**Background**

Hospitals treating heart, brain and vessel disease need X-ray images from many directions while the team works around the patient. They need a ceiling-mounted robotic C-arm with a matching floor-mounted patient table. We build hospital imaging equipment in small series and install it with our own crews.

**Goals**

- Carry the chosen imaging chain: tube 42 kg, collimator 14 kg, 30 x 40 cm flat panel 9.5 kg, plus a 2 kg calibration plate.
- Move the isocentre 3.5 m along the table and 1 m to either side.
- Tilt the beam 100° each way about one horizontal axis and 55° about the other. Sweep 200° in 6 s.
- Bring the detector 250 mm closer to the patient. Keep the image upright over 100° each way.
- Support a 340 kg patient, plus 60 kg during resuscitation, anywhere in the top's travel.
- Keep 1,150 mm of the table, from its head end, free of metal.
- Table movement: patient surface down to 900 mm, 250 mm lift, 1,050 mm lengthwise, 150 mm each way across, 75° swivel each way.
- Stop on touching a person. After a stop or power loss, staff must be able to pull the patient clear.
- No single failed brake or drive part may let the detector, C or patient fall.

**Constraints**

- The ceiling is 2,980 mm above the floor and has channels with M10 nuts; fixing points at most 675 mm apart.
- Lamps and air outlets leave a ceiling field of 5.7 x 1.2 m. Horizontal moving structure stays 2.2 m above the floor.
- Generator and cabinets stand in another room. Cables arrive at the ceiling's head end and through a floor duct under the table.
- Total mass 1,500 kg.
- Table accessories use 25 x 10 mm rails (EN ISO 19054).
- Blood, saline and disinfectant reach every outer surface.
- 150 systems a year. Injection-mould tools are limited to pieces about 400 mm across. Heavy units are built on the bench; the crew only joins them on site.

# The design

**Where the loads come from**

Two cases size the machine. Overhead, the imaging chain hangs far from its ceiling support. At the table, a 340 kg patient lies on a top run out toward the head. With the patient's centre 1,520 mm from the swivel axis, that is 340 x 9.81 x 1.52 = 5.1 kN m before the top's own weight. Resuscitation adds 60 kg.

**Reaching sideways under a narrow ceiling field**

A cross-bridge is the obvious way to move 1 m to each side. With an 880 mm carriage its rails would stand about 2 x 1,000 + 880 = 2,880 mm apart, and the field is 1,200 mm wide. So a carriage runs lengthwise on two close rails (A1) and carries a 1,180 mm swing arm (A2). From its end hangs a curved arm that turns about a vertical axis (A3).

The isocentre lies 580 mm ahead of A3. Directly under A3, arm and carrier would load that joint from one side. Offset, tube and detector pull against them. The price is that turning about the isocentre needs A1, A2 and A3 in step.

The C's outer radius is 1,057 mm. An isocentre 1,160 mm above the floor leaves 103 mm under it, or about 95 mm when it tilts sideways, and puts the isocentre 145 mm above the mattress at working height.

**Three hollow joints**

A2, A3 and the propeller axis A4 use hollow cycloidal reducers, so the cables pass through a 52 mm bore. About 442 kg is estimated to hang from A3, which puts 442 x 9.81 x 1.18 = 5.1 kN m on A2 before the swing arm's weight. The 250 mm reducer's bearings take 4.4 kN m, so A2 gets the 440 mm size. A3 and A4 share the smaller one; A4's tilt is estimated at 3.4 kN m.

All three share a 1 kW servo, a 2:1 bevel stage and a 5:1 spur pair, rated at 900 N m and 2,700 N m peak. With the hanging mass spread about 0.8 m from A3, reaching 15°/s in half a second takes A2 442 x (1.18² + 0.8²) x 0.52 = 470 N m, before the swing arm's own inertia. A3 needs 442 x 0.8² x 0.70 = 200 N m for 20°/s. A4 must also hold an estimated 640 N m of imbalance; its 5 N m motor brake gives 5 x 550 = 2,750 N m before losses.

A1 has a rack and pinion: 2.4 N m x 30 x 0.9 / 0.03185 m = 2.0 kN. That accelerates roughly 830 kg at 2.4 m/s².

**A C that rolls through its carrier**

At 65° of orbit, the C must still fill the rollers, which reach 32° either side of the carrier's middle. Both sides need 97°, and stops add to that, so the C spans 204°.

A tooth rack round its back would need accurate teeth over 2.4 m and grease beside the patient. Two AT10 belts, 25 mm wide, do the work dry. At 3,500 N m peak they pull 3.5 / 1.034 = 3.4 kN together, and each bears 4.2 kN. If one must take that peak alone, 0.8 kN is left for its preload, which has yet to be set; the servo's peak must be limited to suit. A 40:1 servo gives 1,400 N m continuously; an estimated 0.6 kN of weight on the belts asks for 620 N m, and reaching 25°/s in half a second for about 220 x 0.9² x 0.87 = 155 N m.

The C is a two-chamber 6063 extrusion, rolled and aged. Rolling does not leave a true running surface, so 2 mm of stock is milled from both side grooves about one centre. Stainless 420 channels line them, because the rollers would indent bare aluminium. Eccentric bushes take up the play.

**Detector and collimator**

A ball screw moves the detector with 1.35 kN; the suspended weight pulls about 0.3 kN. A second brake sits on the screw itself, beyond the belt. With one nut, lost balls would drop the detector, so a plain safety nut with play in its thread is screwed to the slide under the ball nut. Its 20 mm come off the screw's 300 mm of travel, which leaves 280 mm. Detector and collimator turn on crossed-roller rings with 60 W gearmotors. The detector gets 5 x 4.5 x 0.9 = 20 N m, enough for 21 kg with its centre 50 mm off axis (10 N m). The collimator gets 27 N m.

**A table that tips its own bearings**

The top is a carbon sandwich. Its aluminium deck stops 1,308 mm short of the head end. The top slides on a saddle of 20 mm S355, which slides across a boxed steel column on a slewing bearing.

Force is not what limits the top's guide blocks: each bears 64 kN. Saddle and deck bend and tilt the foremost blocks, which bear 840 N m. Two long blocks therefore stand in tandem at the head end of each rail.

The lift load is estimated at 7.3 kN against a 10 kN cylinder. It turns the screw with 7,300 x 0.005 / 2π = 5.8 N m, and the second brake holds 16 N m. The float drives give 450 N, and their brakes hold 2.0 kN against about 1 kN in a patient transfer.

**Making 150 a year**

- The swing arm, hanging arm and carrier are hollow, curved and stiff, so they are sand-cast in A356 and milled at their seats. The sand cores need wide openings, which become service hatches.
- Large covers exceed the mould limit. They are 3 mm ABS, thermoformed with draft and routed. Only the hood, carrier ends and C caps are injection moulded.
- Most plates are laser- or flame-cut, then milled and drilled where they need it. Ceiling rails, table sides and the shrouds' posts are extrusions.
- Reducers, servos, guides, slew drive, lift cylinder, imaging units and table top are bought.

**Getting cables to a moving tube**

The bundle runs from the head connector through a ceiling energy chain, the three hollow joints and a hose loop beside the carrier. A closed chain then rolls onto the C. There the 14 mm high-voltage cables flex at 63 mm, only 4.5 diameters, and their fixed bends are tighter still. They must be types made for this, and count as wear parts. Their maker must confirm the bends and a replacement interval before release, or the chain and the fixed bends need larger radii.

**Assembly and service**

Joints are built into their castings on the bench. The C's rollers are set to it there too, since dowels bring each bogie back to its place. On site the rails go up first. Carriage and swing arm roll in together, then the hanging arm, carrier, C and imaging units follow. The table is built upward and pushed in from its foot end. Removable covers and hatches reach the drives, and each side of the column's moving cover comes off sideways at any height.

**Check against the brief**

- Imaging chain and calibration plate: carried by the drives as calculated; A4's imbalance is to be tested.
- Isocentre: met, 4.0 m along and 1.18 m to each side.
- Beam angles: met, −150° to +180° and ±65°.
- 200° in 6 s: to be tested. 40°/s takes 5 s plus ramps, but turns the motor at 3,670 rpm, above the roughly 2,980 rpm at which it gives rated torque and power. Its torque at that speed must first be shown to cover A4's imbalance and ramps; otherwise A4 needs a faster servo.
- Detector approach 280 mm, image turn ±135°: met.
- Patient load: partly missed, and to be tested. The foremost guide blocks are estimated at 0.83 of their static rating with 340 kg and 0.98 in resuscitation, so almost no reserve remains. Saddle and deck must be stiffened and the blocks enlarged until they keep the safety factor that IEC 60601-1 asks of patient supports, which adds mass. The slewing bearing is sized for 5.7 kN m of tilt; whether it also bears the 60 x 9.81 x 1.52 = 0.9 kN m of resuscitation must be calculated.
- Metal-free length: met. The top itself has 1,302 mm to the accessory rails' ends, and when it is run fully toward the foot, the pedestal begins 1,150 mm from its head end. The stop toward the foot is placed for this: 60 mm more travel would leave only 1,090 mm. Leg work beyond it means turning the patient round.
- Table movement: met. Surface 815 to 1,115 mm, 1,140 mm lengthwise, ±175 mm across, ±90° swivel.
- Stop on touch: partly missed. Detector, collimator, carrier mouths and the pedestal's moving rim sense contact; the tube housing and hanging arm do not. Both, the carrier's covers and the lift housing need proximity foils like the collimator's, and the C's end caps need contact edges, since foils could trip where the caps run into the carrier's mouths. How many there must be, where they lie and how their leads run is still to be worked out. The C's bare sides and the hose can carry neither, so A1 to A4 must also stop when their motor torque departs from the expected, at a force still to be tested; the model doesn't show this function.
- Pulling the patient clear: a button frees both floats from the cabinet's battery; to be tested with the mains off.
- Single failure: partly missed. The table and the detector each have a safety nut and a second brake. The C has two belts but one pulley, gearbox and brake, and A4 has one gear train and one brake. The C and A4 each need a second brake beyond the gearing, acting on the C and on the carrier themselves; its place and holding force are still to be worked out. The model below doesn't have these brakes, the stronger table guides or the added touch sensing yet, and must not be released without them.
- Ceiling field: met, 5.12 x 1.09 m, with M10 fixings 670 mm apart. Ceiling height: met, 2,540 + 440 = 2,980 mm. The pull on the channel nuts needs a calculation before release. Swing arm underside: met, 2,540 mm.
- Cable entries: met at the head tie and through a 200 mm opening in the base plate. The 18 mm hole for the swivel drive's lead lies 221 mm from the centre, so a groove 12 mm deep in the plate's underside leads to it from the opening.
- Mass: missed, an estimated 1,710 kg against 1,500 kg. Will the buyer accept that, plus what the changes above add?
- Accessory rails: met, 25 x 10 mm.
- Fluids: partly missed, and to be tested. Lids, seals and wiper lips are provided, but the chain's strip in the C's open trough is bare spring steel, which saline rusts; it must become magnetic stainless steel.
- Moulds: met, the largest piece, the carrier end, is 307 mm long against 400 mm. Site work: partly missed, since the crew also pulls the cables through. Will the buyer accept the cable work on site?

design.py (build123d, millimetres) builds the pieces and their assembly, and ends with product, the parts list, where each made piece names the folder of its shop programs. Its other words: bodies: what moves as one, the first standing still; joins: how the copies of a body hold; joints: a tree, each at 0 in the pose drawn; stops: copies that meet at the end of a range; couples: gears, screws, belts and cables; followers: pushed along until they touch; cables: drawn only; order: each copy with the way it comes from, and how far; show: about six seconds of the product at work; stands: false if it is held, hung or bolted down; mounted: what a wall, door or bench holds; part_of: the larger machine; limbs: a latch, tab or flap that bends as part of its piece; carries: the load of its use; yearly: how many are made in a year; spec: the ratings, loads, sizes and flows of such a product; drives: what moves each axis; tools: tool points with their payload; tolerances: datums, sizes and fits that matter, by piece. Part 1 of 7:

FILE: design.py
"""Ceiling-mounted eight-axis angiography robot with its patient table."""

import math
from collections import defaultdict, namedtuple
from contextlib import contextmanager
from functools import cache

from build123d import *


# ================================================================ Sizes

A2_X, SWING_Z = -2552, 2540  # ceiling pivot; underside of the swing arm
SWING_REACH = 1180  # A2 to A3
ISO_AHEAD, ISO_DROP = 580, 1380  # isocentre from A3
A2_POSE, A3_POSE, A4_POSE, A5_POSE = 25, 35, 20, 45
A1_TRAVEL = (-1340, 2660)
ORBIT, LIFT_STROKE = 65, 280
TABLE_X = 18  # middle of the pedestal
TABLE_LIFT, TABLE_CROSS, TABLE_LONG = (-200, 100), (-175, 175), (-420, 720)  # toward the foot, the top's first 1150 stay clear of the pedestal

# ---- Covers: formed and moulded ABS
WALL, DRAFT, MOULD_DRAFT = 3, 1.5, 1
SEAM = 0.5  # gap at a trimmed rim
INSIDE_R, ROOT_R, SHUT_OFF = WALL / 2, 1, 5  # inside a moulding: between walls, at the roots of bosses; lean of an edge where cavity shuts on core
CAST_FILLET = 4
CLIP_D, CLIP_GAP = 24, 15  # panel clips between a frame and its cover
SENSOR = (160, 24, 0.5)  # capacitive foils in the covers that face the patient
ENTRANCE, EXIT, WINDOW_LAP, WINDOW_SKIN = (152, 202), (52, 68), 4, 0.3  # half sizes of the beam's windows, flush in the covers and painted with them

# ---- Ceiling rails and carriage, heights from the swing arm's underside
CARRIAGE_L, CARRIAGE_HALF, CARRIAGE_Z = 1000, 440, (242, 262)
BUFFER_H, TRUCK_T, TRUCK_H = 30, 20, 110
RAIL_L = A1_TRAVEL[1] - A1_TRAVEL[0] + CARRIAGE_L + 2 * BUFFER_H
ROLLER_D, ROLLER_L, ROLLER_Z, ROLLER_X = 62, 43.9, 330, (-450, -370, 370, 450)
ROLLER_PLAY, ROLLER_SET = 0.3, 0.25  # to each track; each eccentric bush is turned until its roller runs on one of them
STUD_D, BUSH_D, BUSH_THROW, BUSH_COLLAR = 24, 32, 1, 5  # a roller's plain stud, and its eccentric bush
LOCK_NUT, PANEL_NUT, SMALL_NUT = (20, 30, 10), (16, 19, 4), (5, 8, 4.7)  # thread, across flats, height
CEILING, RAIL_LIP, RAIL_IN, RAIL_WEB, RAIL_BACK, RAIL_OUT = 440, 400, 443, 484, 499, 530
TRACK_W, TRACK_T, TRACK_Y, TRACK_PLAY = 40, 6, 467.5, 2  # the tracks slide in under lips with 0.6 of play, and are bedded in elastic adhesive; they grow into their end play
TRACK_LEAD = (1, 20)  # depth and angle of a track's lead-in
RAIL_JAW = [(RAIL_IN, 28.2), (451.5, 28.2), (451.5, 30.7), (447.1, 30.7), (447.1, 37.3), (487.9, 37.3), (487.9, 30.7), (481, 30.7), (481, 16), (483.4, 16), (483.4, 20.4), (RAIL_WEB + TRACK_T, 20.4)]
RAIL_SECTION = [(RAIL_LIP, CEILING), (RAIL_OUT, CEILING), (RAIL_OUT, 428), (RAIL_BACK, 428), (RAIL_BACK, 275), (RAIL_IN, 275), *((y, ROLLER_Z - z) for y, z in RAIL_JAW),
                *((y, ROLLER_Z + z) for y, z in reversed(RAIL_JAW)), (RAIL_IN, 428), (412, 428), (412, 400), (RAIL_LIP, 400)]
SIDE_ROLLER_D, SIDE_ROLLER_X, SIDE_ROLLER_Z, EAR = 50, 410, (277, 291), (40, 560)  # these run on the far rail's back; half width and reach of their ears
RAIL_VOID = [(449, 388), (493, 388), (493, 428), (449, 428)]
CHAIN_TRAY = [(RAIL_LIP, 428), (RAIL_LIP, 376), (110, 376), (110, 392), (114, 392), (114, 380), (396, 380), (396, 428)]
CHAIN_X, CHAIN_Y, CHAIN_Z, CHAIN_CROWN = 160, (-368, -144), 403, 996  # energy chain: its ends at mid travel, its two runs, its middle, its loop
CHAIN_END, CHAIN_FLANGE = (30, 22), 6  # its end brackets: half length, half width
RACK_L, RACK_W, RACK_Z, RACK_PINION_D = 4200, 24, 404, 63.7
A1_Z, A1_Y = 372, 341  # gearhead's axis and flange; the pinion runs 4 clear of the rail
CROSS_TUBE, CROSS_TUBE_X = (80, 100, 6), 260
TIE_T, TIE_FOOT, TOW_AT, TOW_TOP, TOW_Z, INLET_AT = 10, 268, (CHAIN_X, -93), CEILING - 14, 412, (300, CHAIN_Z)
INLET_HOLES, INLET_CUTOUT = (130, 32), (112, 35, 3)  # bulkhead housing of size 24B (EN 175301-801)

# ---- Rotary joints A2 to A4: hollow cycloidal reducer, spur pair, right-angle servo
Reducer = namedtuple("Reducer", "case output spigot length flange pcd bolts bolt sunk screw out_pcd out_bolts out_bolt")
LARGE = Reducer(440, 330, 380, 101, 29, 414, 16, 12, 16, 110, 270, 12, 16)  # RV-320C size
SMALL = Reducer(250, 176, 200, 73, 25, 232, 12, 10, 11, 90, 140, 8, 12)  # on roller main bearings, for 4.4 kN m of tilt; A4 bears 3.4
LARGE_RATIO, SMALL_RATIO = 35.61, 55
MODULE, WHEEL_TEETH, PINION_TEETH, WHEEL_W, WHEEL_BORE = 2, 100, 20, 16, 70
GEAR_CENTRES = MODULE * (WHEEL_TEETH + PINION_TEETH) / 2
BACKLASH, PRESSURE_ANGLE = 0.1, 20
PINION_KEY, TURN_PINION_KEY = (14, 5, 9.3), (10, 3, 6.4)  # bore, key, keyway from the axis (DIN 6885)
LARGE_SEAT, SMALL_SEAT = LARGE.case + 6, SMALL.case + 12  # spot faces under the flanges
HOUSING_H, HOUSING_POCKET, WHEEL_ROOM = 34, 24, 208
PINION_ROOM, SEAL_D, SEAL_H = 31, 72, 8  # depth of the motor's bore; lip seal 58 x 72 x 8 (DIN 3760)
CORD, GLAND = 2, (2.7, 1.5)  # O-rings, and the width and depth of their recesses
TUBE_OD, TUBE_ID, TUBE_COLLAR, PILOT_D = 58, 52, 72, 90
SERVO_FLANGE, SERVO_SPIGOT, SERVO_BOLTS, JOINT_SHAFT, TRAVEL_SHAFT = 80, 50, 32, 30, 55
ORBIT_HEAD, ORBIT_SHAFT = 92, 70.5
PRESS, BOND = 0.08, 0.03  # interference of a pressed collar; play of a keyed hub, for retaining compound
A2_FACE, A3_FACE, A4_FACE = 245, 2, 1392  # output faces

# ---- Swing arm
SWING_H = 195
SWING_EDGE = [(0, 318, 156), (1, 329, 162), (4, 338, 168), (9, 345, 172), (16, 352, 174)]  # height, hub radius, arm half width
SWING_ROWS = [*SWING_EDGE, (45, 378, 175), (85, 399, 176.5), (135, 411, 178), (SWING_H, 415, 180)]
SWING_BLEND, SWING_SEAM, LID_SEAM = 160, 1120, 470
RIM_GAP = 1.5  # under the lids: the formed covers' height scatters by 1.2
PANEL_R, PANEL_DEPTH, PANEL_SLOPE, LIGHT_W = 291, 8, 35, 7
HATCH_R, BOSS_HOLE = 268, 190
CORE_WALL, SWING_PARTING, SWING_CORE_Z, SWING_CORE_HUB, SWING_CORE_HALF = 10, 100, (11, 240), 304, 163
SWING_SLOT = (560, 220, 150)  # opening over the A3 drive: start, width, end radius

# ---- Hanging arm: two arcs in side view, round at the head and at the foot
BOW_IN, BOW_IN_R = (30, -30), 1353
BOW_OUT, BOW_OUT_R = (90, 0), 1536
ARM_HALF, ARM_EDGE, ARM_TOP = 172, 26, ISO_DROP - 5
HOOD_X, HOOD_HALF, HOOD_FOOT = (782, 917), 132, 1280
BOW_MID, BOW_MID_R, ARM_WINDOWS, ARM_WINDOW_D = (60, -15), 1444, (23, 43, 53), 110
ARM_CORE_HALF, ARM_CORE_INSET, HEAD_FLANGE = ARM_HALF - WALL - CLIP_GAP, 12, 25
ARM_HATCH_HALF, ARM_HATCH_TOP, HEAD_HATCH_D = 136, 380, 170

# ---- Carrier
CARRIER_ANGLE, CARRIER_IN, CARRIER_R, CARRIER_HALF, CARRIER_RIM = 40.5, 946, 1130, 193, 154
SHELL_R, SHELL_HALF, SHELL_FRONT = 1346, 170, 905  # the dark shell over the orbit drive
SHELL_CORNERS = [(860, 703), (1180, 648)]
FRAME_ANGLE, FRAME_R, FRAME_CORNER, FRAME_HALF, FRAME_CHEEK, FRAME_WALL = 38, (964, 1108, 1334), (1172, 637), 152, 14, 12
FRAME_SEAT, FRAME_BACK, BOSS_FILLET, ELBOW_HATCH_D = 1300, 1304, 6, 110  # the back wall is 30 thick at the A4 boss
SERVICE_HATCHES, SERVICE_HATCH_D = [(1210, 220), (1150, -125)], 140  # to the A5 node and motor
BOGIE_ANGLE, BOGIE_T, ROLLER_SPREAD, ROLLER_R = 27, TRUCK_T, 5, 1007
PULLEY_D, PULLEY_X, ORBIT_PLATE_Y = 127.3, 1110, (-42, -27)  # 40 teeth AT10
BELT_Y, BELT_W, BELT_T = (-24, 28), 25, 4.2  # two belts side by side, each of which holds the C alone
IDLER_D, IDLER_R, IDLER_ANGLE = 120, 1096.4, 7.2  # the least diameter on the back of an AT10 belt
SCALE_Y, SCALE_T, SCALE_GAP, SCALE_AT = (-54, -44), 1.5, 0.6, 4  # absolute tape in the C's channel, and its read head's angle
LAND_R, LAND_Y = 1033, (-55, -43)  # the tape's land is milled in one set-up with the near groove
MOUTH_EDGE, WIPER_T, WIPER_GAP = (8, 15), 1.5, 1.5  # contact edges where the C enters the carrier, and their lips
PILLAR_D, PILLARS = 24, [(1163, 165), (1195, 60), (1195, -60), (1200, -172)]
LOOP_R, LOOP_END = 1097, -29.6  # middle of the energy chain's rolling loop, and the angle of its fixed end
ORBIT_CHAIN, LINK_END_L, LINK_FLOOR, LINK_WALL = (52, 35), 20, 3, 5  # that closed chain's width and height; its end brackets
LANE_W, LANE_T, LANE_R, LANE_ANGLE = 55, 3, (1060, 1190), 31  # two plates guide it, and part it from the belts
LANE_POST_R, LANE_POSTS, DRIVER_D = 1182, (-22, 2, 16, 27), 12  # a driver passes the plates to the lower elbow
ELBOW_D, HOSE_D, HOSE_Y, ELBOW_BEND, ELBOW_DROP = 108, 78, 278, 58, 115
ELBOW_BORE, ELBOW_WALL, ELBOW_FOOT = 56, 6, 10
ELBOW_AT = [((1165, 520), -3), ((1160, -290), -14)]  # x and z on the shell, and the lean of the outlet
HOSE_CORNERS = [((1141, 50), 900), ((880, -540), 500), ((850, -765), 58), ((975, -755), 95)]  # corner and bend radius

# ---- C
C_IN, C_OUT, C_HALF, C_ENDS = 963, 1057, 134, (-103.5, 100.5)
MOUTH_R, MOUTH_HALF = C_OUT + 8, C_HALF + 3  # inside the contact edges
RACE_W, RACE_H, RACE_T, RACE_PLAY = 68.4, 29, 3.5, 0.1  # a steel channel with milled flanges lines each milled groove, bedded in retaining compound
C_STOCK, RACE_STOCK = 2, 0.3  # what is milled off the rolled C, and off each side of a rolled race's flanges
RACE_FLANGE = RACE_T - 2 * RACE_STOCK
RACE_END, RACE_ROW = 100.4, 20  # its screws stand beside the axial rollers' path
GROOVE_R, GROOVE_Y, CHANNEL_R, CHANNEL_HALF = [ROLLER_R + way * (RACE_W / 2 + RACE_PLAY) for way in (-1, 1)], 104.5, 1032, 91
TROUGH_R, TROUGH_Y = 1022, 34  # the chain lies in a trough of the channel
C_VOIDS = [[(971, -4), (971, -88), (1024, -88), (1024, -4)], [(971, 4), (971, 88), (1014, 88), (1014, 26), (1024, 26), (1024, 4)]]
TROUGH_LID, TROUGH_LID_T = (-90.5, -57.1), 2  # closes the trough from the belt clamp to the chain
C_PORT_D, C_PORT_Y, C_FEEDS, C_PORT = 44, 62.5, (-63, -66.5, -70), 89.4  # cable holes, at their angles
STRIP_T, STRIP_ENDS, STRIP_ANCHOR = 1, (-57, 42), -56  # steel strip on which the chain's magnet links hold
BELT_ANCHOR, BELT_CLAMP_TOP = 94, 1049
ORBIT_STOP, STOP_T, STOP_FOOT, STOP_H, PAD = 99.9, 16, 16, 25, (25, 10)  # end stops in the grooves, and their buffers
C_COVER_R, CAP_T, CAP_CROWN_R = C_IN - 1.5, 25, 260
CRADLE_HALF, CRADLE_Y, CRADLE_T = 190, 98, 20

# ---- Lift housing and detector
LIFT_HALF, LIFT_EDGE = 138, 52
LIFT_SIDE = [(-216, 1040), (-216, 768), (170, 755), (400, 815), (520, 1040)]
NECK_D, NECK_Z = 250, 508
DETECTOR_L, DETECTOR_W, DETECTOR_R = 400, 530, 32
PANEL_HALF, COLLIMATOR_BODY = (170, 220), ((-58, 118), 95)  # the bought units
DETECTOR_Z = (394, 438, 458, 502)  # face, frame from and to, back
PANEL_H, PANEL_EAR, GRID_T, GRID_LUG = 28, 8, 3, 3  # the anti-scatter grid lies on the panel, under the face
FACE_TRAVEL, FACE_REBATE, FACE_MOUNT = 7, 4.5, 41  # the face gives way on sprung mounts, which switch after 1; A6 stops within 5 more
LEAD_HOLE_D, LEAD_HOLES = 9, [(60, 250), (-186, 60), (-60, -250), (186, -60)]  # for the leads of foils, mounts and keypads
LIFT_PLATE_X, LIFT_PLATE_Z = (-170, 205), (910, 925)
MAST_X, MAST_HALF, MAST_END, LIFT_GUIDE_Y, LIFT_BLOCK_Z = (30, 60), 62, 518, 46, 866
MAST_BACK, MAST_STEP, RIB_X, RIB_W = 85, 700, -80, 16  # the mast's deep head, and the slide's two ribs
SLIDE_T, SLIDE_HALF, COLUMN_D, COLUMN_Z = 15, 72, 220, (498, 890)
COLUMN_WALL, COLUMN_PLAY, FLAG_T, FLAG_H, SWITCH_Z = 2, 0.25, 1.5, 12, (581, 874)
LIFT_PORTS = [(-90, 24), (105, 62), (105, -62)]  # cables to the column, to the lift motor and from it
BALL_SCREW_X, BALL_SCREW_LEAD, NUT_Z, SAFETY_NUT_Z = -48, 5, (836, 880), (816, 836)
LIFT_MOTOR_X, LIFT_MOTOR_L, LIFT_PULLEYS, LIFT_BELT_Z = 165, 105, (48, 24), (926, 938)
BRAKE_D, BRAKE_Z, BRAKE_EARS = 56, (939, 942, 956.5), 36  # a second brake, on the screw itself

# ---- Image rotation behind the detector (A7), and over the tube (A8), where the beam passes
Turn = namedtuple("Turn", "teeth bore outer width inner_pcd outer_pcd bolts inner_bolt inner_screw hole land relief")
A7_TURN = Turn(90, 55, 120, 15, 65, 105, 8, 4, 25, 46, 77, 93)  # RU85 crossed roller bearing; its rings are flush, and land and relief are its shoulder sizes
A8_TURN = Turn(120, 80, 165, 22, 97, 148, 10, 5, 35, 76, 114, 134)  # RU124
RING_GAP = 1  # between each ring and the piece that turns against it
TURN_MODULE, TURN_PINION_TEETH = 1.5, 20
A7_CENTRES, A8_CENTRES = (TURN_MODULE * (unit.teeth + TURN_PINION_TEETH) / 2 for unit in (A7_TURN, A8_TURN))
TURN_GEAR_H, TURN_FACE, TURN_PLATE_Z, TURN_PILOT, TURN_SPIGOT, SPIGOT_PLAY = 29, 15, (42, 57), 5, 3, 0.15
GEARMOTOR_L, GEARMOTOR_SPIGOT, GEARMOTOR_SHAFT = 118, 35, 45
BEAM_PORT, BEAM_BORE, BEAM_WINDOW = 56, 86, (50, 66)  # in tube, plate and collimator: the whole panel is lit at 899 from the focus

# ---- Tube and collimator
TUBE_TOP, TUBE_HOLE = -680, 250
DRIP_FLANGE, DRIP_R, DRIP_SQUEEZE = (166, 138, 3), (141, 147), 0.3  # the drip collar covers the opening, and wipes the collimator plate
GASKET_T = 1.2  # soft silicone strip in the seam of 1
TUBE_ROWS = [(-660, -298, 372, 204), (-975, -342, 585, 262)]  # height, nose, tail, half width
TUBE_FULLNESS, TUBE_EDGE, TUBE_TUCK = 0.68, 26, (300, 835)
DIMPLE_Y, DIMPLE_D = 156, 22
COLLIMATOR_TOP = -498
COLLIMATOR_FOOT, COLLIMATOR_CROWN = (436, 306, 115), (326, 268, 100)  # length, width, corner
TUBE_PORT, TUBE_FOOT, TUBE_AXIS, TUBE_END = -705, -895, -797, 285
TUBE_SOCKETS = [(-28, 16, 46), (28, 16, 46), (-34, -24, 14), (34, -24, 14), (0, -32, 18)]  # anode, cathode (miniature 75 kV plugs of 28, split ring nuts), flow, return, stator

# ---- Profile rail guides, size 25 (ISO 12090)
GUIDE_W, GUIDE_H, BLOCK_L, BLOCK_SEAT, BLOCK_W, BLOCK_H, BLOCK_BOLTS = 23, 22, 80, 58, 48, 40, 17.5
GUIDE_PITCH, SHOULDER = 60, 3  # the column's rails and blocks lie in grooves, which take the top's moment
ROLLER_BLOCK_L = 92  # the column's blocks: 11.5 kN each with the top run out, of 60 kN static
LONG_BLOCK_L, LONG_BLOCK_SEAT, LONG_BLOCK_BOLTS = 110, 88, 25  # the top runs on long blocks, doubled at the head end, where it tilts them

# ---- Table
BASE, BASE_X, BASE_T, BASE_CHAMFER = (800, 610, 120), -12, 30, 8  # length, width, corner
TRIM_Z, TRIM_END, TRIM_HOLE = (33, 58), 10, 456
PEDESTAL, SHEET = (384, 265, 110), 2  # half length, half width, corner
SHROUDS = {"foot": (27, 41, 160), "middle": (15, 143, 385), "top": (0, 271, 487), "cap": (0, 724, 819)}  # inset, from, to
CAP_CORNER, END_LID_FOOT, CAP_TAB = 9, {"head": 790, "foot": 765}, 100  # the cap is square at the foot end, and has a lid with a skirt at each end
EDGE_T, EDGE_Z = 8, (-6, 18)  # safety edge inside the top shroud's rim
FOOT_STEP = (5, 67, 59)  # the foot shroud is cut back over the trim
FOLDS, FOLD_DEPTH, COLLAR = (487, 497, 507, 521, 541, 567, 596, 633, 674, 724), 8, 20
BELLOWS_LIP = (6, 14)  # below, where it passes the middle shroud, and above
SLEW_RING_D, SLEW_RACE_D, SLEW_RACE_Z, SLEW_FLOOR, SLEW_BORE = 260, 280, (48, 62), 40, 60  # crossed rollers take the loaded top's 5.7 kN m of tilt
SLEW_CASE_D, SLEW_FLANGE_D, SLEW_PCD, DUCT_D = 300, 350, 326, 200  # the base plate is open over the floor's cable duct
WORM_Y, WORM_Z, WORM_HALF, WORM_MOTOR_END = 160, 53, 50, -130
SLEW_GROOVE = 12  # width and depth, under the base plate
TURNTABLE_Z, UPRIGHT_Y, UPRIGHT_HALF, UPRIGHT_TOP = (80, 100), (130, 150), 245, 568
HANGER_T, HANGER_HALF, HANGER_FOOT, HEAD_PLATE_Z = 15, 265, 310, (770, 790)
RAIL_FOOT, TAB_X, LEG_X, LEG_NOTCH = 40, 195, 190, ((186, 270), (126, 220))  # the guides reach down through the turntable
UPRIGHT_WALL, HANGER_WALL = 8, 15  # end walls close both halves of the column into boxes; the head is screwed to the upper ones, beside the cross guides
COLUMN_GUIDE_X, COLUMN_BLOCK_Z, CYLINDER_X, CYLINDER_TOP, PISTON_Z = 220, (288, 422), -170, 550, (400, 430)
LID_Z, LID_GAP, GLAND_AT, RISER_X, RISER_D = (815, 817), 26, (215, 0), 150, 20  # lids beside the cross guides; the cables' way to the saddle
STRAP, STRAP_Z = (4, 70, 24), 432  # straps tie the two sides of the moving cover together
DOG, CROSS_DOG_X, LONG_DOG_AT = (40, 15, 37), 80, (200, 100)  # a dog on the saddle runs between the two buffers of each float
FLOAT_STOP, FLOAT_BUFFER, BUFFER_STROKE = (20, 60, 24), (20, 30), 8  # 520 kg at 0.3 m/s are 23 J and 6.2 kN
CROSS_GUIDE_X, CROSS_BLOCK_Y = (-252, 298), 42
END_LID_X = {"head": (-PEDESTAL[0], CROSS_GUIDE_X[0] - LID_GAP), "foot": (CROSS_GUIDE_X[1] + LID_GAP, PEDESTAL[0])}
SADDLE_X, SADDLE_HALF, SADDLE_Z = (-300, 535), 190, (830, 850)
LONG_GUIDE_Y, LONG_BLOCK_X, LONG_MOTOR_AT = 160, (-100, 12, 318), (500, -100)
FLOAT_PINION_D, FLOAT_RACK_W, CROSS_RACK_H, LONG_RACK_H = 31.8, 15, 10, 30
FLOAT_FLANGE, FLOAT_SPIGOT, FLOAT_SHAFT, FLOAT_KEY = 64, 40, 16, 5  # 1000 N in patient transfer are 16 N m, and 95 MPa in this shaft
FLOAT_MOTOR_D, FLOAT_MOTOR_Z, FLOAT_MOTOR_L = 56, 50, 165
DECK_Z, DECK_HALF, LEDGE_Z = (890, 905), 250, 874
FRAME_X, TABLE_HALF, TABLE_Z, END_T = (-946, 964), 290, (825, 962), 10
FRAME_SECTION = [(262, 825), (287, 825), (290, 828), (290, 957), (285, 962), (252, 962), (252, 950), (278, 950), (278, DECK_Z[0]), (226, DECK_Z[0]), (226, LEDGE_Z), (282, LEDGE_Z), (282, 837), (262, 837)]
TOP_HEAD, TOP_SHOULDER, HEAD_HALF = -2254, (-2020, -1950), 125
MATTRESS_END, MATTRESS_HALF, MATTRESS_T, MATTRESS_EDGE = 288, 278, 53, 11
TICKING, HOOK_STRIP, HOOK_STRIP_X = 1, (50, 200, 2), (-2140, -1850, -1150, -450, 150)  # its cover; hook-and-loop strips, let into the top
FOOT_COVER_Z, FOOT_COVER_BEND = 947, 2  # a sheet covers the frame beyond the mattress
HEAD_REST_H = 116
BOX_X, BOX_HALF, BOX_Z, FLAP_AT = (394, 584), 270, (702, 820), (460, 745)
ACCESSORY_RAIL, ACCESSORY_Z, STANDOFF = (10, 25), 932.5, 18  # 25 x 10 standard rail (EN ISO 19054)
ACCESSORY_X, FOOT_RAIL_HALF = (-952, 975), 280
RAIL_BLOCK, RAIL_BLOCK_PITCH = (90, 15), 30  # three screws clamp each block, which lifts at 115 N m

# ---- Tableside controls
CLAMP_L, CLAMP_WEB = 70, 10
CONSOLE_X, CONSOLE_L, CONSOLE_W, CONSOLE_Z = -423, 498, 94, (883, 917, 965)
JOYSTICKS, PAN_HANDLE_X, STOP_X = [-124 + 69 * k for k in range(5)], -198, -88
STOP_GUARD = (68, 30, 18)  # the two cheeks beside the stop button
PANEL_HOLE, PANEL_T, KEY_D, STOP_WALL = 16.2, 4, 3, 5  # keyed holes for 16 mm panel devices
FRAME_PORTS, FRAME_PORT_Z = (-233, 783), 864  # cable holes behind the console and the screen post
GUARD_X, GUARD_T, GUARD_BAR = (-214, 219), 12, (16, 20, 940)  # bar: diameter, stand-off, height
SCREEN_POST_X, SCREEN_LINK, SCREEN_LINK_T, SCREEN_LINK_ANGLES = 783, 85, 25, (15, 174)
WASHER_T, SPRING_BORE = 1, 17  # thrust washer and disc spring of each pivot
SPRING_SILL = 36  # above this, the head's bore is open to the back
SCREEN, SCREEN_YAW, SCREEN_TILT, SCREEN_BACK = (330, 208, 22), -52, 41, (42, 113)  # back: its middle from the head's foot

# ---- Electronics
TRAY, TRAY_BOSS = (190, 80, 10), 6
BOARD, BOARD_X, BOARD_HOLES = (80, 64, 1.6), 50, (35, 27)
CONSOLE_PCB, CONSOLE_HOLES = (160, 64), (-75, 0, 75)
SOCKETS = {"supply": (-27, 26), "bus in": (-17.5, 26), "bus out": (-3, 26), "drive": (12, 26), "brake": (22, -26), "encoder": (3, -26),  # pin 1
           "table": (50, 26), "stop": (-62, 26), **{f"stick {k + 1}": (x, -26) for k, x in enumerate((-64, -44, -24, 14, 34, 54))},
           "guard lead": (-28, 26), "bumper": (-9, 26), **{f"keys {k + 1}": (3 + 7.5 * k, 26) for k in range(4)}, **{f"foil {k + 1}": (10 * k - 8, -26) for k in range(4)}}
BOARD_SPACER = 10
JUNCTION_BOX = (80, 60, 36)
DRIVE, DRIVE_X = (84, 70, 32), -50
BUNDLE_D, CLAMP_RISE, GROMMET_D, PORT_D, GLAND_SQUEEZE = 36, 60, 20, 13, 0.6

# ================================================================ Frames

CARRIAGE = Pos(A2_X, 0, SWING_Z)
RAILS = CARRIAGE * Pos(sum(A1_TRAVEL) / 2, 0, 0)
SWING = CARRIAGE * Rot(Z=A2_POSE)
ARM = SWING * Pos(SWING_REACH, 0, 0) * Rot(Z=A3_POSE) * Pos(-ISO_AHEAD, 0, -ISO_DROP)  # origin at the isocentre, x along A4
CARRIER = ARM * Rot(X=A4_POSE)
CARM = CARRIER * Rot(Y=A5_POSE)  # z along the beam, toward the detector
TABLE = Pos(TABLE_X, 0, 0)

HERE, FLIP, ABOUT = Location(), Rot(X=180), Rot(Z=180)
SIDE = Plane.XZ  # side view; its normal points to the near side
UP, DOWN, NEAR, FAR, LEFT, RIGHT = (0, 0, 1), (0, 0, -1), (0, -1, 0), (0, 1, 0), (-1, 0, 0), (1, 0, 0)
LOW, HIGH = (Align.CENTER, Align.CENTER, Align.MIN), (Align.CENTER, Align.CENTER, Align.MAX)
CUT, KEEP = Mode.SUBTRACT, Mode.INTERSECT


def facing(origin, normal, along=None):
    return Location(Plane(origin=origin, x_dir=along, z_dir=normal))


def polar(r, angle, centre=(0, 0)):
    return centre[0] + r * math.cos(math.radians(angle)), centre[1] + r * math.sin(math.radians(angle))


def both(half):
    return -half, half


def grid(xs, ys, z):
    return [Pos(x, y, z) for x in xs for y in ys]


def ring(pcd, count, z, start=0):
    return [Pos(*polar(pcd / 2, start + 360 * k / count), z) for k in range(count)]


def under(places):
    return [place * FLIP for place in places]


def spaced(first, last, count):
    return [first + (last - first) * k / (count - 1) for k in range(count)]


def on_side(points, y):
    """Places on a face at y that look outward, from points in side view."""
    return [facing((x, y, z), FAR if y > 0 else NEAR) for x, z in points]


def c_section(stock=0):
    """With so much stock in the grooves and on the tape's land."""
    low, high, floor = GROOVE_R[0] + stock, GROOVE_R[1] - stock, GROOVE_Y + stock
    side = [(C_IN, C_HALF), (low, C_HALF), (low, floor), (high, floor), (high, C_HALF), (C_OUT, C_HALF), (C_OUT, CHANNEL_HALF)]
    back = [(TROUGH_R, CHANNEL_HALF), (TROUGH_R, TROUGH_Y), (CHANNEL_R, TROUGH_Y), (CHANNEL_R, LAND_Y[1]), (LAND_R + stock, LAND_Y[1]), (LAND_R + stock, LAND_Y[0]), (CHANNEL_R, LAND_Y[0]), (CHANNEL_R, -CHANNEL_HALF)]
    return side + back + [(r, -y) for r, y in reversed(side)]


# A joint's frame has its origin in the output face, z toward the gears, x toward the motor.
A2_CASE, A2_OUTPUT = Pos(0, 0, A2_FACE) * FLIP * ABOUT, Pos(0, 0, A2_FACE) * FLIP
A3_CASE, A3_OUTPUT = Pos(SWING_REACH, 0, A3_FACE) * ABOUT, Pos(ISO_AHEAD, 0, ISO_DROP + A3_FACE)
A4_CASE = A4_OUTPUT = facing((A4_FACE, 0, 0), RIGHT, UP)
A7_BASE, A8_BASE = Pos(0, 0, DETECTOR_Z[2]), Pos(0, 0, TUBE_PORT) * ABOUT
A1_MOTOR = facing((0, A1_Y, A1_Z), NEAR, RIGHT)
FIXED_END, MOVING_END = Pos(CHAIN_X, CHAIN_Y[0], CHAIN_Z), Pos(CHAIN_X, CHAIN_Y[1], CHAIN_Z) * ABOUT
TRACKS = [*(Pos(0, TRACK_Y, ROLLER_Z + z) for z in both(ROLLER_D / 2 + ROLLER_PLAY + TRACK_T / 2)), Pos(0, RAIL_WEB + TRACK_T / 2, ROLLER_Z) * Rot(X=90)]
A5_MOTOR = facing((PULLEY_X, ORBIT_PLATE_Y[0], 0), NEAR, DOWN)
A6_MOTOR = Pos(LIFT_MOTOR_X, 0, LIFT_PLATE_Z[0]) * FLIP
CROSS_MOTOR, LONG_MOTOR = Pos(0, 0, SADDLE_Z[0] - 1 - GEARMOTOR_SHAFT) * FLIP, Pos(*LONG_MOTOR_AT, SADDLE_Z[0]) * FLIP * Rot(Z=-90)
BOGIES = [side * Location(SIDE.offset(FRAME_HALF)) * Rot(Z=angle) for side in (HERE, FLIP) for angle in both(BOGIE_ANGLE)]
ELBOWS = [Location(SIDE.offset(FRAME_HALF)) * Pos(*at) * Rot(Z=lean) for at, lean in ELBOW_AT]
BELT_CLAMPS = [Rot(Y=angle) for angle in both(BELT_ANCHOR)]
ORBIT_READ_HEAD = Rot(Y=-SCALE_AT) * facing((LAND_R + SCALE_T + SCALE_GAP - 40.6, ORBIT_PLATE_Y[0], 0), NEAR, LEFT)
CHAIN_BED, RACE_Y = TROUGH_R + BOND + STRIP_T, GROOVE_Y + RACE_T
C_LINK_END = Rot(Y=-STRIP_ANCHOR) * facing((CHAIN_BED, C_PORT_Y, 0), RIGHT, UP)
LINK_END_ANGLE = LOOP_END - math.degrees(LINK_END_L / 2 / LOOP_R)
CARRIER_LINK_END = Rot(Y=-LINK_END_ANGLE) * facing((2 * LOOP_R - CHAIN_BED, C_PORT_Y, 0), LEFT, UP)
LANE_Y = (C_PORT_Y - LANE_W / 2, C_PORT_Y + LANE_W / 2 + LANE_T)  # the far faces of the two plates
STOP_BLOCKS = [Rot(Y=-way * ORBIT_STOP) * facing((ROLLER_R, RACE_Y, 0), FAR, (way, 0, 0)) for way in (-1, 1)]  # y toward the rollers
C_CAPS = [Rot(Y=-C_ENDS[0]) * FLIP, Rot(Y=-C_ENDS[1])]  # x outward, z off the end of the C
CARRIAGE_TRAY = Pos(0, 205, CARRIAGE_Z[1])
SWING_TRAYS = [Pos(x, 0, SWING_CORE_Z[0] + CORE_WALL) for x in (660, 870)]
ARM_TRAY = facing((1490, ARM_CORE_HALF - CORE_WALL, 270), NEAR, UP)
CARRIER_TRAY = facing((1220, FRAME_CHEEK - FRAME_HALF, 220), FAR, UP)
JUNCTION, CONVERTER = (facing((x, FRAME_CHEEK - FRAME_HALF, z), FAR, UP) for x, z in ((1140, 310), (1110, 410)))
FUSE_BOX = facing((170, -UPRIGHT_Y[0], 270), FAR, UP)
MOUTHS, LIPS = ([Rot(Y=-way * CARRIER_ANGLE) * Pos(Z=way * z) for way in (1, -1)] for z in (MOUTH_EDGE[0] / 2, MOUTH_EDGE[0] + WIPER_T / 2))
DETECTOR_GUARD, COLLIMATOR_GUARD = Pos(0, 195, DETECTOR_Z[2]) * ABOUT, facing((25, COLLIMATOR_BODY[1], -585), FAR, RIGHT)
GUARD_BOARD = Pos(Z=BOARD_SPACER)
RETRACT_SEAT = facing((150, LIFT_HALF, 860), FAR)
TABLE_TRAY = Pos(140, 0, TURNTABLE_Z[1]) * Rot(Z=90)
SLIDE_X = MAST_X[0] - BLOCK_H
LIFT_GUIDES = [facing((MAST_X[0], y, (MAST_END + LIFT_PLATE_Z[0]) / 2), LEFT, UP) for y in both(LIFT_GUIDE_Y)]
LIFT_BLOCKS = [facing((MAST_X[0], y, LIFT_BLOCK_Z), LEFT, UP) for y in both(LIFT_GUIDE_Y)]
RAIL_SEAT = UPRIGHT_Y[1] - SHOULDER
HANGER_Y = RAIL_SEAT + BLOCK_H - SHOULDER
COLUMN_GUIDES = [facing((x, RAIL_SEAT, (RAIL_FOOT + UPRIGHT_TOP) / 2), FAR, UP) for x in both(COLUMN_GUIDE_X)]
COLUMN_BLOCKS = [facing((x, RAIL_SEAT, z), FAR, UP) for x in both(COLUMN_GUIDE_X) for z in COLUMN_BLOCK_Z]
CROSS_GUIDES = [facing((x, 0, HEAD_PLATE_Z[1]), UP, FAR) for x in CROSS_GUIDE_X]
CROSS_BLOCKS = [guide * Pos(y, 0, 0) for guide in CROSS_GUIDES for y in both(CROSS_BLOCK_Y)]
LONG_GUIDES = under(grid([6], both(LONG_GUIDE_Y), DECK_Z[0]))
LONG_BLOCKS = under([Pos(x, y, DECK_Z[0]) for y in both(LONG_GUIDE_Y) for x in LONG_BLOCK_X])
LIFT_GUIDE_L, COLUMN_GUIDE_L, CROSS_GUIDE_L, LONG_GUIDE_L = 388, 526, 530, 1898
CROSS_RACK = facing((FLOAT_PINION_D / 2 + 0.1 + FLOAT_RACK_W / 2, 0, SADDLE_Z[0]), DOWN, FAR)
LONG_RACK = facing((320, LONG_MOTOR_AT[1] + FLOAT_PINION_D / 2 + 0.1 + FLOAT_RACK_W / 2, DECK_Z[0]), DOWN, RIGHT)
CROSS_RACK_L, LONG_RACK_L = 380, 1280
DOWEL_D, DOWEL_DEPTH = 10, 12
DIAMOND_D, DIAMOND_LAND, DIAMOND_ANGLE = 9.98, 2, 30  # a diamond pin's head (10 f7), its two lands, and the lean of its four flats
DOGS = [facing((CROSS_DOG_X, 0, SADDLE_Z[0]), DOWN, FAR), Pos(*LONG_DOG_AT, SADDLE_Z[1])]
STOP_REACH = DOG[0] / 2 + FLOAT_BUFFER[1] + FLOAT_STOP[0] / 2
CROSS_STOPS = [facing((CROSS_DOG_X, end + way * STOP_REACH, HEAD_PLATE_Z[1]), UP, (0, -way, 0)) for end, way in zip(TABLE_CROSS, (-1, 1))]  # x toward the dog
LONG_STOPS = [facing((LONG_DOG_AT[0] - end - way * STOP_REACH, LONG_DOG_AT[1], DECK_Z[0]), DOWN, (way, 0, 0)) for end, way in zip(TABLE_LONG, (-1, 1))]
KEYPADS = [Rot(Z=90 * k) * Pos(0, -(DETECTOR_W, DETECTOR_L)[k % 2] / 2, DETECTOR_Z[2]) * Rot(X=87) * Pos(0, 15, 0.1) for k in range(4)]
BOX_FLAP = Pos(FLAP_AT[0], -BOX_HALF, BOX_Z[1]) * Rot(X=92) * Pos(Y=FLAP_AT[1] - BOX_Z[1])
RELEASE_SEAT = Pos(510, -200, BOX_Z[0]) * FLIP
RAIL_FACE = TABLE_HALF + STANDOFF + ACCESSORY_RAIL[0]
SIDE_BLOCKS = [facing((x, TABLE_HALF, ACCESSORY_Z), FAR, RIGHT) for x in spaced(-881, 899, 5)]
FOOT_BLOCKS = [facing((FRAME_X[1] + END_T, y, ACCESSORY_Z), RIGHT, FAR) for y in both(190)]
HOOK_STRIPS = grid(HOOK_STRIP_X, [0], TABLE_Z[1] - HOOK_STRIP[2])
CONSOLE = Pos(CONSOLE_X, -RAIL_FACE - CLAMP_WEB, 0)  # origin in the console's back
CONSOLE_CLAMPS = [Pos(x, CLAMP_WEB, ACCESSORY_Z) for x in both(130)]
CONSOLE_BOARD = Pos(90, -CONSOLE_W / 2, CONSOLE_Z[0] + 10)
SCREEN_POST = Pos(SCREEN_POST_X, -RAIL_FACE - CLAMP_WEB, ACCESSORY_Z)
POST_TOP = Pos(0, -24, 33)
SCREEN_LINKS = [SCREEN_POST * POST_TOP * Pos(Z=WASHER_T) * Rot(Z=SCREEN_LINK_ANGLES[0])]
SCREEN_LINKS.append(SCREEN_LINKS[0] * Pos(SCREEN_LINK, 0, SCREEN_LINK_T + WASHER_T) * Rot(Z=SCREEN_LINK_ANGLES[1] - SCREEN_LINK_ANGLES[0]))
SCREEN_HEAD = SCREEN_LINKS[1] * Pos(SCREEN_LINK, 0, SCREEN_LINK_T + WASHER_T) * Rot(Z=SCREEN_YAW - SCREEN_LINK_ANGLES[1])
SCREEN_FACE = Pos(0, -SCREEN_BACK[0], SCREEN_BACK[1]) * Rot(X=90 - SCREEN_TILT)  # in the head, z toward the viewer; the tilt is fixed
DETECTOR_FACE = Pos(Z=DETECTOR_Z[1]) * FLIP
DETECTOR_SENSORS = [Rot(Z=90 * k) * Pos(0, (226, 171)[k % 2], DETECTOR_Z[0] + WALL) for k in range(4)]
COLLIMATOR_SENSORS = under(grid([0], both(110), COLLIMATOR_TOP - WALL))

# ================================================================ Fastenings

CAP, BUTTON, SUNK, SET = "ISO4762", "ISO7380", "ISO10642", "ISO4026"
PITCH = {3: 0.5, 4: 0.7, 5: 0.8, 6: 1, 8: 1.25, 10: 1.5, 12: 1.75, 16: 2}
CLEARANCE = {3: 3.4, 4: 4.5, 5: 5.5, 6: 6.6, 8: 9, 10: 11, 12: 13.5, 16: 17.5}
COARSE_CLEARANCE = {6: 7, 8: 10}  # ISO 273 coarse, for holes that lie metres apart
COUNTERBORE = {4: 8.5, 5: 9.5, 6: 11, 8: 15, 10: 18, 12: 20, 16: 26}
HEAD_D = {3: 5.5, 4: 7, 5: 8.5, 6: 10, 8: 13, 10: 16, 12: 18, 16: 24}
KEY_AF = {3: 2.5, 4: 3, 5: 4, 6: 5, 8: 6, 10: 8, 12: 10, 16: 14}


class Bolts:
    """A pattern of like screws or studs. Each seat lies under a head, z outward; the thread begins grip below it."""

    def __init__(self, size, length, grip, seats, sunk=0, kind=CAP):
        self.size, self.length, self.grip, self.seats, self.sunk, self.kind = size, length, grip, seats, sunk, kind

    def at(self, *frames):
        return Bolts(self.size, self.length, self.grip, [frame * seat for frame in frames for seat in self.seats], self.sunk, self.kind)

    def seen_from(self, frame):
        return self.at(frame.inverse())

    @property
    def depth(self):
        return self.length + math.ceil(3.5 * PITCH[self.size])

    def threads(self, wall=None):
        """Blind, or through a wall."""
        depth = self.grip + wall if wall else self.depth
        return [{"male": False, "d": self.size, "pitch": PITCH[self.size], "from": (seat * Pos(Z=-self.grip)).position, "to": (seat * Pos(Z=-depth)).position} for seat in self.seats]


def clearance_holes(*patterns, series=CLEARANCE):
    for bolts in patterns:
        with Locations(*bolts.seats):
            Cylinder(series[bolts.size] / 2, bolts.grip + 1, align=HIGH, mode=CUT)
            if bolts.sunk:
                Cylinder(COUNTERBORE[bolts.size] / 2, bolts.sunk, align=LOW, mode=CUT)
            if bolts.kind == SUNK:
                Cone(bolts.size / 2, 1.14 * bolts.size, 0.64 * bolts.size, align=HIGH, mode=CUT)


def tapped_holes(*patterns):
    for bolts in patterns:
        with Locations(*bolts.seats):
            Cylinder(bolts.size / 2, bolts.depth, align=HIGH, mode=CUT)


def studs(size, length, seats):
    return Bolts(size, length, 0, seats)


def case_bolts(unit):
    seats = ring(unit.pcd, unit.bolts, unit.length + HOUSING_H - unit.sunk, 180 / unit.bolts)
    return Bolts(unit.bolt, unit.screw, unit.length + HOUSING_H - unit.sunk - unit.flange, seats if unit is LARGE else seats[1:-1], unit.sunk)


def output_bolts(unit, grip):
    length = 5 * math.ceil((grip + 1.5 * unit.out_bolt) / 5)
    return Bolts(unit.out_bolt, length, grip, under(ring(unit.out_pcd, unit.out_bolts, -grip, 180 / unit.out_bolts)))


def dowel_seat(unit):
    return Pos(unit.out_pcd / 2, 0, -12)


def outer_ring_bolts(unit):
    return Bolts(5, 45, 35.5, ring(unit.outer_pcd, unit.bolts, 35.5, 180 / unit.bolts), 5.5)


def inner_ring_bolts(unit):
    return Bolts(unit.inner_bolt, unit.inner_screw, unit.width, under(ring(unit.inner_pcd, unit.bolts, TURN_PLATE_Z[0] - RING_GAP - unit.width, 180 / unit.bolts)))


def plug_seats(unit):
    """Grease goes into a gear room by one plug, and out by the other."""
    return studs(8, 8, grid([0], both(80), unit.length + HOUSING_H))


def rail_holes(length):
    half = (length - 40) // GUIDE_PITCH * GUIDE_PITCH / 2
    return spaced(-half, half, round(2 * half / GUIDE_PITCH) + 1)


def guide_bolts(length):
    return Bolts(6, 25, 13, grid(rail_holes(length), [0], 13), 9)


def float_rack_bolts(length, height):
    return Bolts(5, height + 10, height, grid(spaced(20 - length / 2, length / 2 - 20, 4), [0], height), kind=SUNK)


def block_bolts(grip, along=BLOCK_BOLTS, sunk=0):
    return Bolts(6, grip // 5 * 5 + 10, grip, grid(both(along), both(BLOCK_BOLTS), BLOCK_H + grip), sunk)


def tray_bolts(grip):
    return Bolts(5, 20 if grip < 15 else 30, grip, under(grid([0], both(30), -grip)), kind=CAP if grip < 15 else SUNK)


def pedestal_bolts(inset, *heights, ys=(-70,), length=12):
    return Bolts(5, length, SHEET, [facing((way * (PEDESTAL[0] - inset), y, z), (way, 0, 0)) for way in (-1, 1) for y in ys for z in heights], kind=BUTTON)


def chain_end_bolts(length, grip):
    return Bolts(6, length, CHAIN_FLANGE + grip, [facing((x, -CHAIN_END[1], 415 - CHAIN_Z), FAR) for x in both(CHAIN_END[0] + 9)], kind=SUNK)


CEILING_BOLTS = Bolts(10, 35, 12, under(grid(spaced(-2345, 2345, 8), (430, 514), 428)))  # pairs at most 675 apart
LIP_SEATS = spaced(-2080, 2080, 11)
TRACK_FACES = [*((TRACK_Y + TRACK_W / 2, ROLLER_Z + z) for z in both(ROLLER_D / 2 + ROLLER_PLAY + TRACK_T / 2)), (RAIL_WEB + TRACK_T, ROLLER_Z)]
TRACK_SCREWS = Bolts(5, 12, 0, [facing((0, y + 12, z), FAR) for y, z in TRACK_FACES], kind=SET)
RACK_BOLTS = Bolts(8, 35, RACK_W, [facing((x, RAIL_LIP - RACK_W, 415), NEAR) for x in LIP_SEATS])
CHAIN_TRAY_BOLTS = Bolts(8, 16, 4, [facing((x, RAIL_LIP - 4, 415), NEAR) for x in LIP_SEATS], kind=BUTTON)
FIXED_END_BOLTS, MOVING_END_BOLTS = chain_end_bolts(25, 4).at(FIXED_END), chain_end_bolts(40, STANDOFF).at(MOVING_END)
TIE = Pos(RAIL_L / 2, 0, 0)
TIE_BOLTS = Bolts(8, 30, TIE_T, [facing((TIE_T, y, z), RIGHT) for y in both(470) for z in (283, 378)])
BUFFERS = studs(8, 10, [facing((0, y, 320), LEFT) for y in both(CARRIAGE_HALF - TRUCK_T / 2)])
CONNECTOR = facing((TIE_T, *INLET_AT), RIGHT, FAR)
CONNECTOR_BOLTS = Bolts(4, 12, 4, grid(both(INLET_HOLES[0] / 2), both(INLET_HOLES[1] / 2), 4))
TIE_CAMERA, CARRIAGE_CAMERA = facing((TIE_T / 2, 0, TIE_FOOT), DOWN, FAR), facing((-470, -250, CARRIAGE_Z[0]), DOWN, FAR)
CAMERA_BOLTS = Bolts(4, 12, 4, grid(both(70), [0], 4))
ROLLERS = [facing((x, CARRIAGE_HALF, ROLLER_Z), FAR, RIGHT if abs(x) == max(ROLLER_X) else LEFT) for x in ROLLER_X]  # y toward its track: the inner ones are counter-rollers
SIDE_ROLLERS = studs(16, 15, grid(both(SIDE_ROLLER_X), [RAIL_BACK + SIDE_ROLLER_D / 2 + 0.1], CARRIAGE_Z[1]))
A2_BOLTS, A3_BOLTS, A4_BOLTS = output_bolts(LARGE, CARRIAGE_Z[1] - A2_FACE), output_bolts(SMALL, 35), output_bolts(SMALL, A4_FACE - FRAME_SEAT)
WHEEL_BOLTS = Bolts(6, 20, 9.5, ring(86, 6, 9.5), 6.5)
SERVO_SEATS = Bolts(6, 16, 8, grid(both(SERVO_BOLTS), both(SERVO_BOLTS), 8))
READ_HEAD_BOLTS = Bolts(4, 20, 14, grid([-54], both(13), 14))
PANEL_MAGNETS = studs(5, 14, under(ring(2 * PANEL_R - 24, 6, PANEL_DEPTH)))
SWING_COVER_BOLTS = Bolts(5, 12, WALL, under([Pos(*polar(138, angle, (SWING_REACH, 0))) for angle in (150, 210)]), kind=BUTTON)

SWING_CAP_BOLTS = Bolts(5, 12, WALL, under([Pos(*polar(138, angle, (SWING_REACH, 0))) for angle in (-75, 0, 75)]), kind=BUTTON)
HUB_LID_BOLTS, SWING_LID_BOLTS = (Bolts(5, 12, WALL, grid(xs, both(132), SWING_H + WALL), kind=BUTTON) for xs in ([400], [520, 1000]))
HEAD_PLATE_BOLTS = Bolts(5, 12, WALL, grid(both(112), [0], ARM_TOP), kind=BUTTON).at(Pos(ISO_AHEAD, 0, 0))
ARM_CLIPS = [studs(6, 8, on_side([polar(BOW_MID_R, angle, BOW_MID) for angle in (4, 33, 61)], y)) for y in both(ARM_CORE_HALF)]
BOGIE_ROLLERS = under([Pos(*polar(ROLLER_R, angle)) * Rot(Z=angle + math.copysign(90, angle)) for angle in both(ROLLER_SPREAD)])
BOGIE_DOWELS = grid([1075], both(50), 0)
BOGIE_BOLTS = Bolts(10, 35, BOGIE_T, [*grid([1075], both(95), BOGIE_T), Pos(1000, 0, BOGIE_T)])
BOGIE_CLIP = studs(6, 8, [Pos(1060, 0, BOGIE_T)])
SHELL_CLIPS = [studs(6, 8, on_side([polar(1290, 5), polar(1290, -5), polar(1200, 30), polar(1200, -30)], y)) for y in both(FRAME_HALF)]
PILLAR_BOLTS = Bolts(10, 35, FRAME_CHEEK, on_side(PILLARS, -FRAME_HALF))
ORBIT_PLATE_BOLTS = Bolts(10, 35, 15, [facing((x, ORBIT_PLATE_Y[1], z), FAR) for x, z in PILLARS])
IDLERS = studs(16, 15, [facing((x, ORBIT_PLATE_Y[1], z), FAR) for x, z in (polar(IDLER_R, angle) for angle in both(IDLER_ANGLE))])
BELT_CLAMP_BOLTS = [Bolts(6, length, BELT_CLAMP_TOP - r + 1, [facing((BELT_CLAMP_TOP, y, z), RIGHT) for z in both(40)]) for length, r, y in ((25, CHANNEL_R, BELT_Y[0] - 6), (35, TROUGH_R, TROUGH_Y + 10))]
STOP_BOLTS = Bolts(8, 30, STOP_FOOT + RACE_T, grid(both(RACE_ROW), [0], STOP_FOOT))
STOP_PAD = studs(6, 8, [facing((0, STOP_T / 2, PAD[0] / 2 + 1), FAR)])
RACE_BOLTS = Bolts(4, 12, RACE_T, on_side([polar(ROLLER_R + RACE_ROW * (-1) ** k, angle) for k, angle in enumerate(range(-84, 85, 12))], RACE_Y), kind=SUNK)
LINK_END_BOLTS = Bolts(4, 12, LINK_FLOOR + STRIP_T, grid([0], both(12), LINK_FLOOR), kind=SUNK)
LINK_SIDE_BOLTS = Bolts(4, 8, LANE_T, [facing((0, y, z), (0, y, 0)) for y in both(LANE_W / 2 + LANE_T) for z in (9, 21)], kind=BUTTON)
STRIP_BOLTS = Bolts(4, 10, STRIP_T, [Rot(Y=1 - STRIP_ENDS[1]) * facing((CHAIN_BED, C_PORT_Y + y, 0), RIGHT) for y in both(12)], kind=BUTTON)
LANE_POINTS = [polar(LANE_POST_R, angle) for angle in LANE_POSTS]
LANE_BOLTS = Bolts(5, 25, FRAME_CHEEK, on_side(LANE_POINTS, FRAME_HALF))
JUNCTION_BOLTS = Bolts(5, 25, FRAME_CHEEK, under(grid(both(25), [0], -FRAME_CHEEK)))
FUSE_BOX_BOLTS = Bolts(5, 30, 20, under(grid(both(25), [0], -20))).at(FUSE_BOX)
TROUGH_CLIPS = studs(6, 8, [Rot(Y=angle) * facing((TROUGH_R, C_PORT_Y, 0), RIGHT) for angle in (73, 88)])
ELBOW_BOLTS = Bolts(5, 25, FRAME_CHEEK, under(ring(80, 3, -FRAME_CHEEK, 90)))
CARRIER_END = Rot(Y=-FRAME_ANGLE)
CARRIER_END_BOLTS = Bolts(6, 16, 3.3, grid([1085], both(60), 2))
C_CAP_CLIPS = studs(6, 8, grid([ROLLER_R], both(96.5), 0))
CRADLE_X = (-150, -75, 75, 150)
LIFT_BOLTS = Bolts(8, 65, 54, under(grid(CRADLE_X, both(CRADLE_Y), LIFT_PLATE_Z[0])))
TUBE_BOLTS = Bolts(8, 90, 81, grid(CRADLE_X, both(CRADLE_Y), TUBE_FOOT + 12))
DIMPLES = [(x, -910) for x in both(112)]
TUBE_SPACERS = studs(5, 8, on_side(DIMPLES, -CRADLE_Y - CRADLE_T / 2))
TUBE_COVER_BOLTS = Bolts(5, 12, WALL, on_side(DIMPLES, -DIMPLE_Y), kind=BUTTON)
MAST_BOLTS = Bolts(8, 35, 15, grid((MAST_X[0] + 12, MAST_BACK - 12), (-52, -34, 34, 52), LIFT_PLATE_Z[1]))
LIFT_CLIPS = [studs(6, 8, on_side([(x, sum(LIFT_PLATE_Z) / 2) for x in (-112, 112)], y)) for y in both(LIFT_HALF - WALL - CLIP_GAP)]
SUPPORT_BOLTS = Bolts(4, 25, 15, grid(both(16), both(16), LIFT_PLATE_Z[1]), kind=SUNK).at(Pos(BALL_SCREW_X, 0, 0))
NUT_BOLTS = Bolts(5, 55, 45, [facing((SLIDE_X - SLIDE_T - 45, y, z), LEFT) for y in both(15) for z in (SAFETY_NUT_Z[0] + 10, NUT_Z[0] + 10, NUT_Z[1] - 10)])
LIFT_MOTOR_BOLTS = Bolts(4, 16, 6, ring(70, 4, 6, 45))  # in 5.5 holes: the motor shifts 0.75 to tension its belt
BRAKE_SPACERS = studs(5, 8, grid([BALL_SCREW_X], both(BRAKE_EARS), LIFT_PLATE_Z[1]))
BRAKE_BOLTS = Bolts(5, 12, BRAKE_Z[1] - BRAKE_Z[0], grid([0], both(BRAKE_EARS), BRAKE_Z[1]), kind=BUTTON)
END_SWITCHES = [facing((sum(MAST_X) / 2, MAST_HALF, z), FAR, UP) for z in SWITCH_Z]
END_SWITCH_BOLTS = Bolts(3, 12, 6, grid(both(10), [0], 6))
FLAG = facing((SLIDE_X - SLIDE_T / 2, SLIDE_HALF, LIFT_BLOCK_Z), FAR, RIGHT)
FLAG_BOLTS = Bolts(3, 6, FLAG_T, grid([0], both(8), FLAG_T))
SLEEVE_BOLTS = Bolts(4, 10, COLUMN_WALL + COLUMN_PLAY, [Rot(Z=angle) * facing((COLUMN_D / 2, 0, DETECTOR_Z[2] + sum(TURN_PLATE_Z) / 2), RIGHT) for angle in (60, 180, 300)], kind=BUTTON)
SLIDE_BOLTS = Bolts(8, 25, 6.5, under(grid([SLIDE_X - SLIDE_T / 2], (-63, -45, 45, 63), TURN_PLATE_Z[0] + 8.5) + grid([RIB_X + 10], both(LIFT_GUIDE_Y), TURN_PLATE_Z[0] + 8.5)), 8.5)
GEARMOTOR_BOLTS = Bolts(4, 12, 5, grid(both(16), both(16), 5))
FLOAT_MOTOR_BOLTS = Bolts(5, 16, 8, grid(both(26), both(26), 8))
PANEL_BOLTS = Bolts(5, 20, PANEL_EAR, under(grid(both(120), both(230), DETECTOR_Z[1] - PANEL_EAR)))
GRID_SCREWS = Bolts(5, 10, GRID_LUG, under(grid([0], both(231), DETECTOR_Z[1] - PANEL_EAR - GRID_LUG)))
FACE_MOUNTS = studs(6, 8, under(grid(both(165), both(235), DETECTOR_Z[1])))
BACK_CLIPS = studs(6, 8, grid(both(165), both(235), DETECTOR_Z[2]))
COLLIMATOR_FOOT_Z = TUBE_PORT + TURN_PLATE_Z[1]
COLLIMATOR_BOLTS = Bolts(5, 20, 8, grid((-40, 90), both(105), COLLIMATOR_FOOT_Z + 8))
COLLIMATOR_CLIPS = studs(6, 8, grid((-30, 85), both(85), COLLIMATOR_TOP - WALL - CLIP_GAP))
BOARD_BOLTS = Bolts(3, 8, BOARD[2], grid(both(BOARD_HOLES[0]), both(BOARD_HOLES[1]), BOARD[2]))
BOARD_SPACERS = studs(3, 6, grid(both(BOARD_HOLES[0]), both(BOARD_HOLES[1]), 0))
CONSOLE_BOARD_BOLTS = Bolts(3, 8, BOARD[2], grid(CONSOLE_HOLES, both(BOARD_HOLES[1]), BOARD[2]))
TRAY_BOARD = Pos(BOARD_X, 0, TRAY[2] + TRAY_BOSS)
DRIVE_BOLTS = Bolts(4, 10, 4, grid([DRIVE_X + x for x in both(37)], [0], TRAY[2] + 4))
ANCHORS = Bolts(16, 90, 13, grid(both(290), both(180), 13), 17)  # the installer chooses them for the floor
SLEW_BOLTS = Bolts(10, 30, 12, [Pos(*polar(SLEW_PCD / 2, angle), BASE_T + 12) for angle in range(-195, 46, 30)])
TURNTABLE_BOLTS = Bolts(12, 40, 20, ring(180, 8, TURNTABLE_Z[1], 22.5))
UPRIGHT_BOLTS = Bolts(10, 30, 9, under(grid((-168, -115, 115, 168), [sum(UPRIGHT_Y) / 2], TURNTABLE_Z[0] + 11)), 11)
HANGER_BOLTS = Bolts(8, 40, 20, grid((-195, -130, 130, 195), [HANGER_Y + HANGER_T / 2], HEAD_PLATE_Z[1]))
HEAD_BOLTS = Bolts(8, 30, 11, grid([HANGER_HALF + HANGER_WALL / 2], (-190, -160, -120, -45, 45, 120, 160, 190), HEAD_PLATE_Z[0] + 11), 9)
UPRIGHT_WALL_BOLTS = Bolts(8, 25, UPRIGHT_WALL, [facing((UPRIGHT_HALF + UPRIGHT_WALL, y, z), RIGHT) for y in both(sum(UPRIGHT_Y) / 2) for z in spaced(154, 514, 4)])
HANGER_WALL_BOLTS = Bolts(8, 30, HANGER_WALL, [facing((HANGER_HALF + HANGER_WALL, y, z), RIGHT) for y in both(HANGER_Y + HANGER_T / 2) for z in spaced(345, 720, 6)])
LID_SEATS = {"middle": grid((-190, 240), both(235), 0), "head": grid([-330], both(110), 0), "foot": grid([352], both(110), 0)}
LID_SPACERS = studs(5, 8, [seat for seats in LID_SEATS.values() for seat in seats]).at(Pos(Z=HEAD_PLATE_Z[1]))
LID_BOLTS = {lid: Bolts(5, 12, thick, seats, kind=BUTTON).at(Pos(Z=LID_Z[0] + thick)) for (lid, seats), thick in zip(LID_SEATS.items(), (LID_Z[1] - LID_Z[0], WALL, WALL))}
CYLINDER_BOLTS = Bolts(10, 30, 15, grid([CYLINDER_X + x for x in both(40)], both(52), TURNTABLE_Z[1] + 15))
ROD_BOLTS = Bolts(8, 30, 20, ring(60, 4, HEAD_PLATE_Z[1], 45)).at(Pos(CYLINDER_X, 0, 0))
POST_BOLTS = Bolts(8, 35, 20, under(grid([340], both(40), TURNTABLE_Z[0])))
TRIM_SPACERS = studs(5, 8, under(grid([-300], both(100), TURNTABLE_Z[0])))
TRIM_BOLTS = Bolts(5, 12, WALL, under(grid([-300], both(100), TRIM_Z[1] - WALL)), kind=BUTTON)
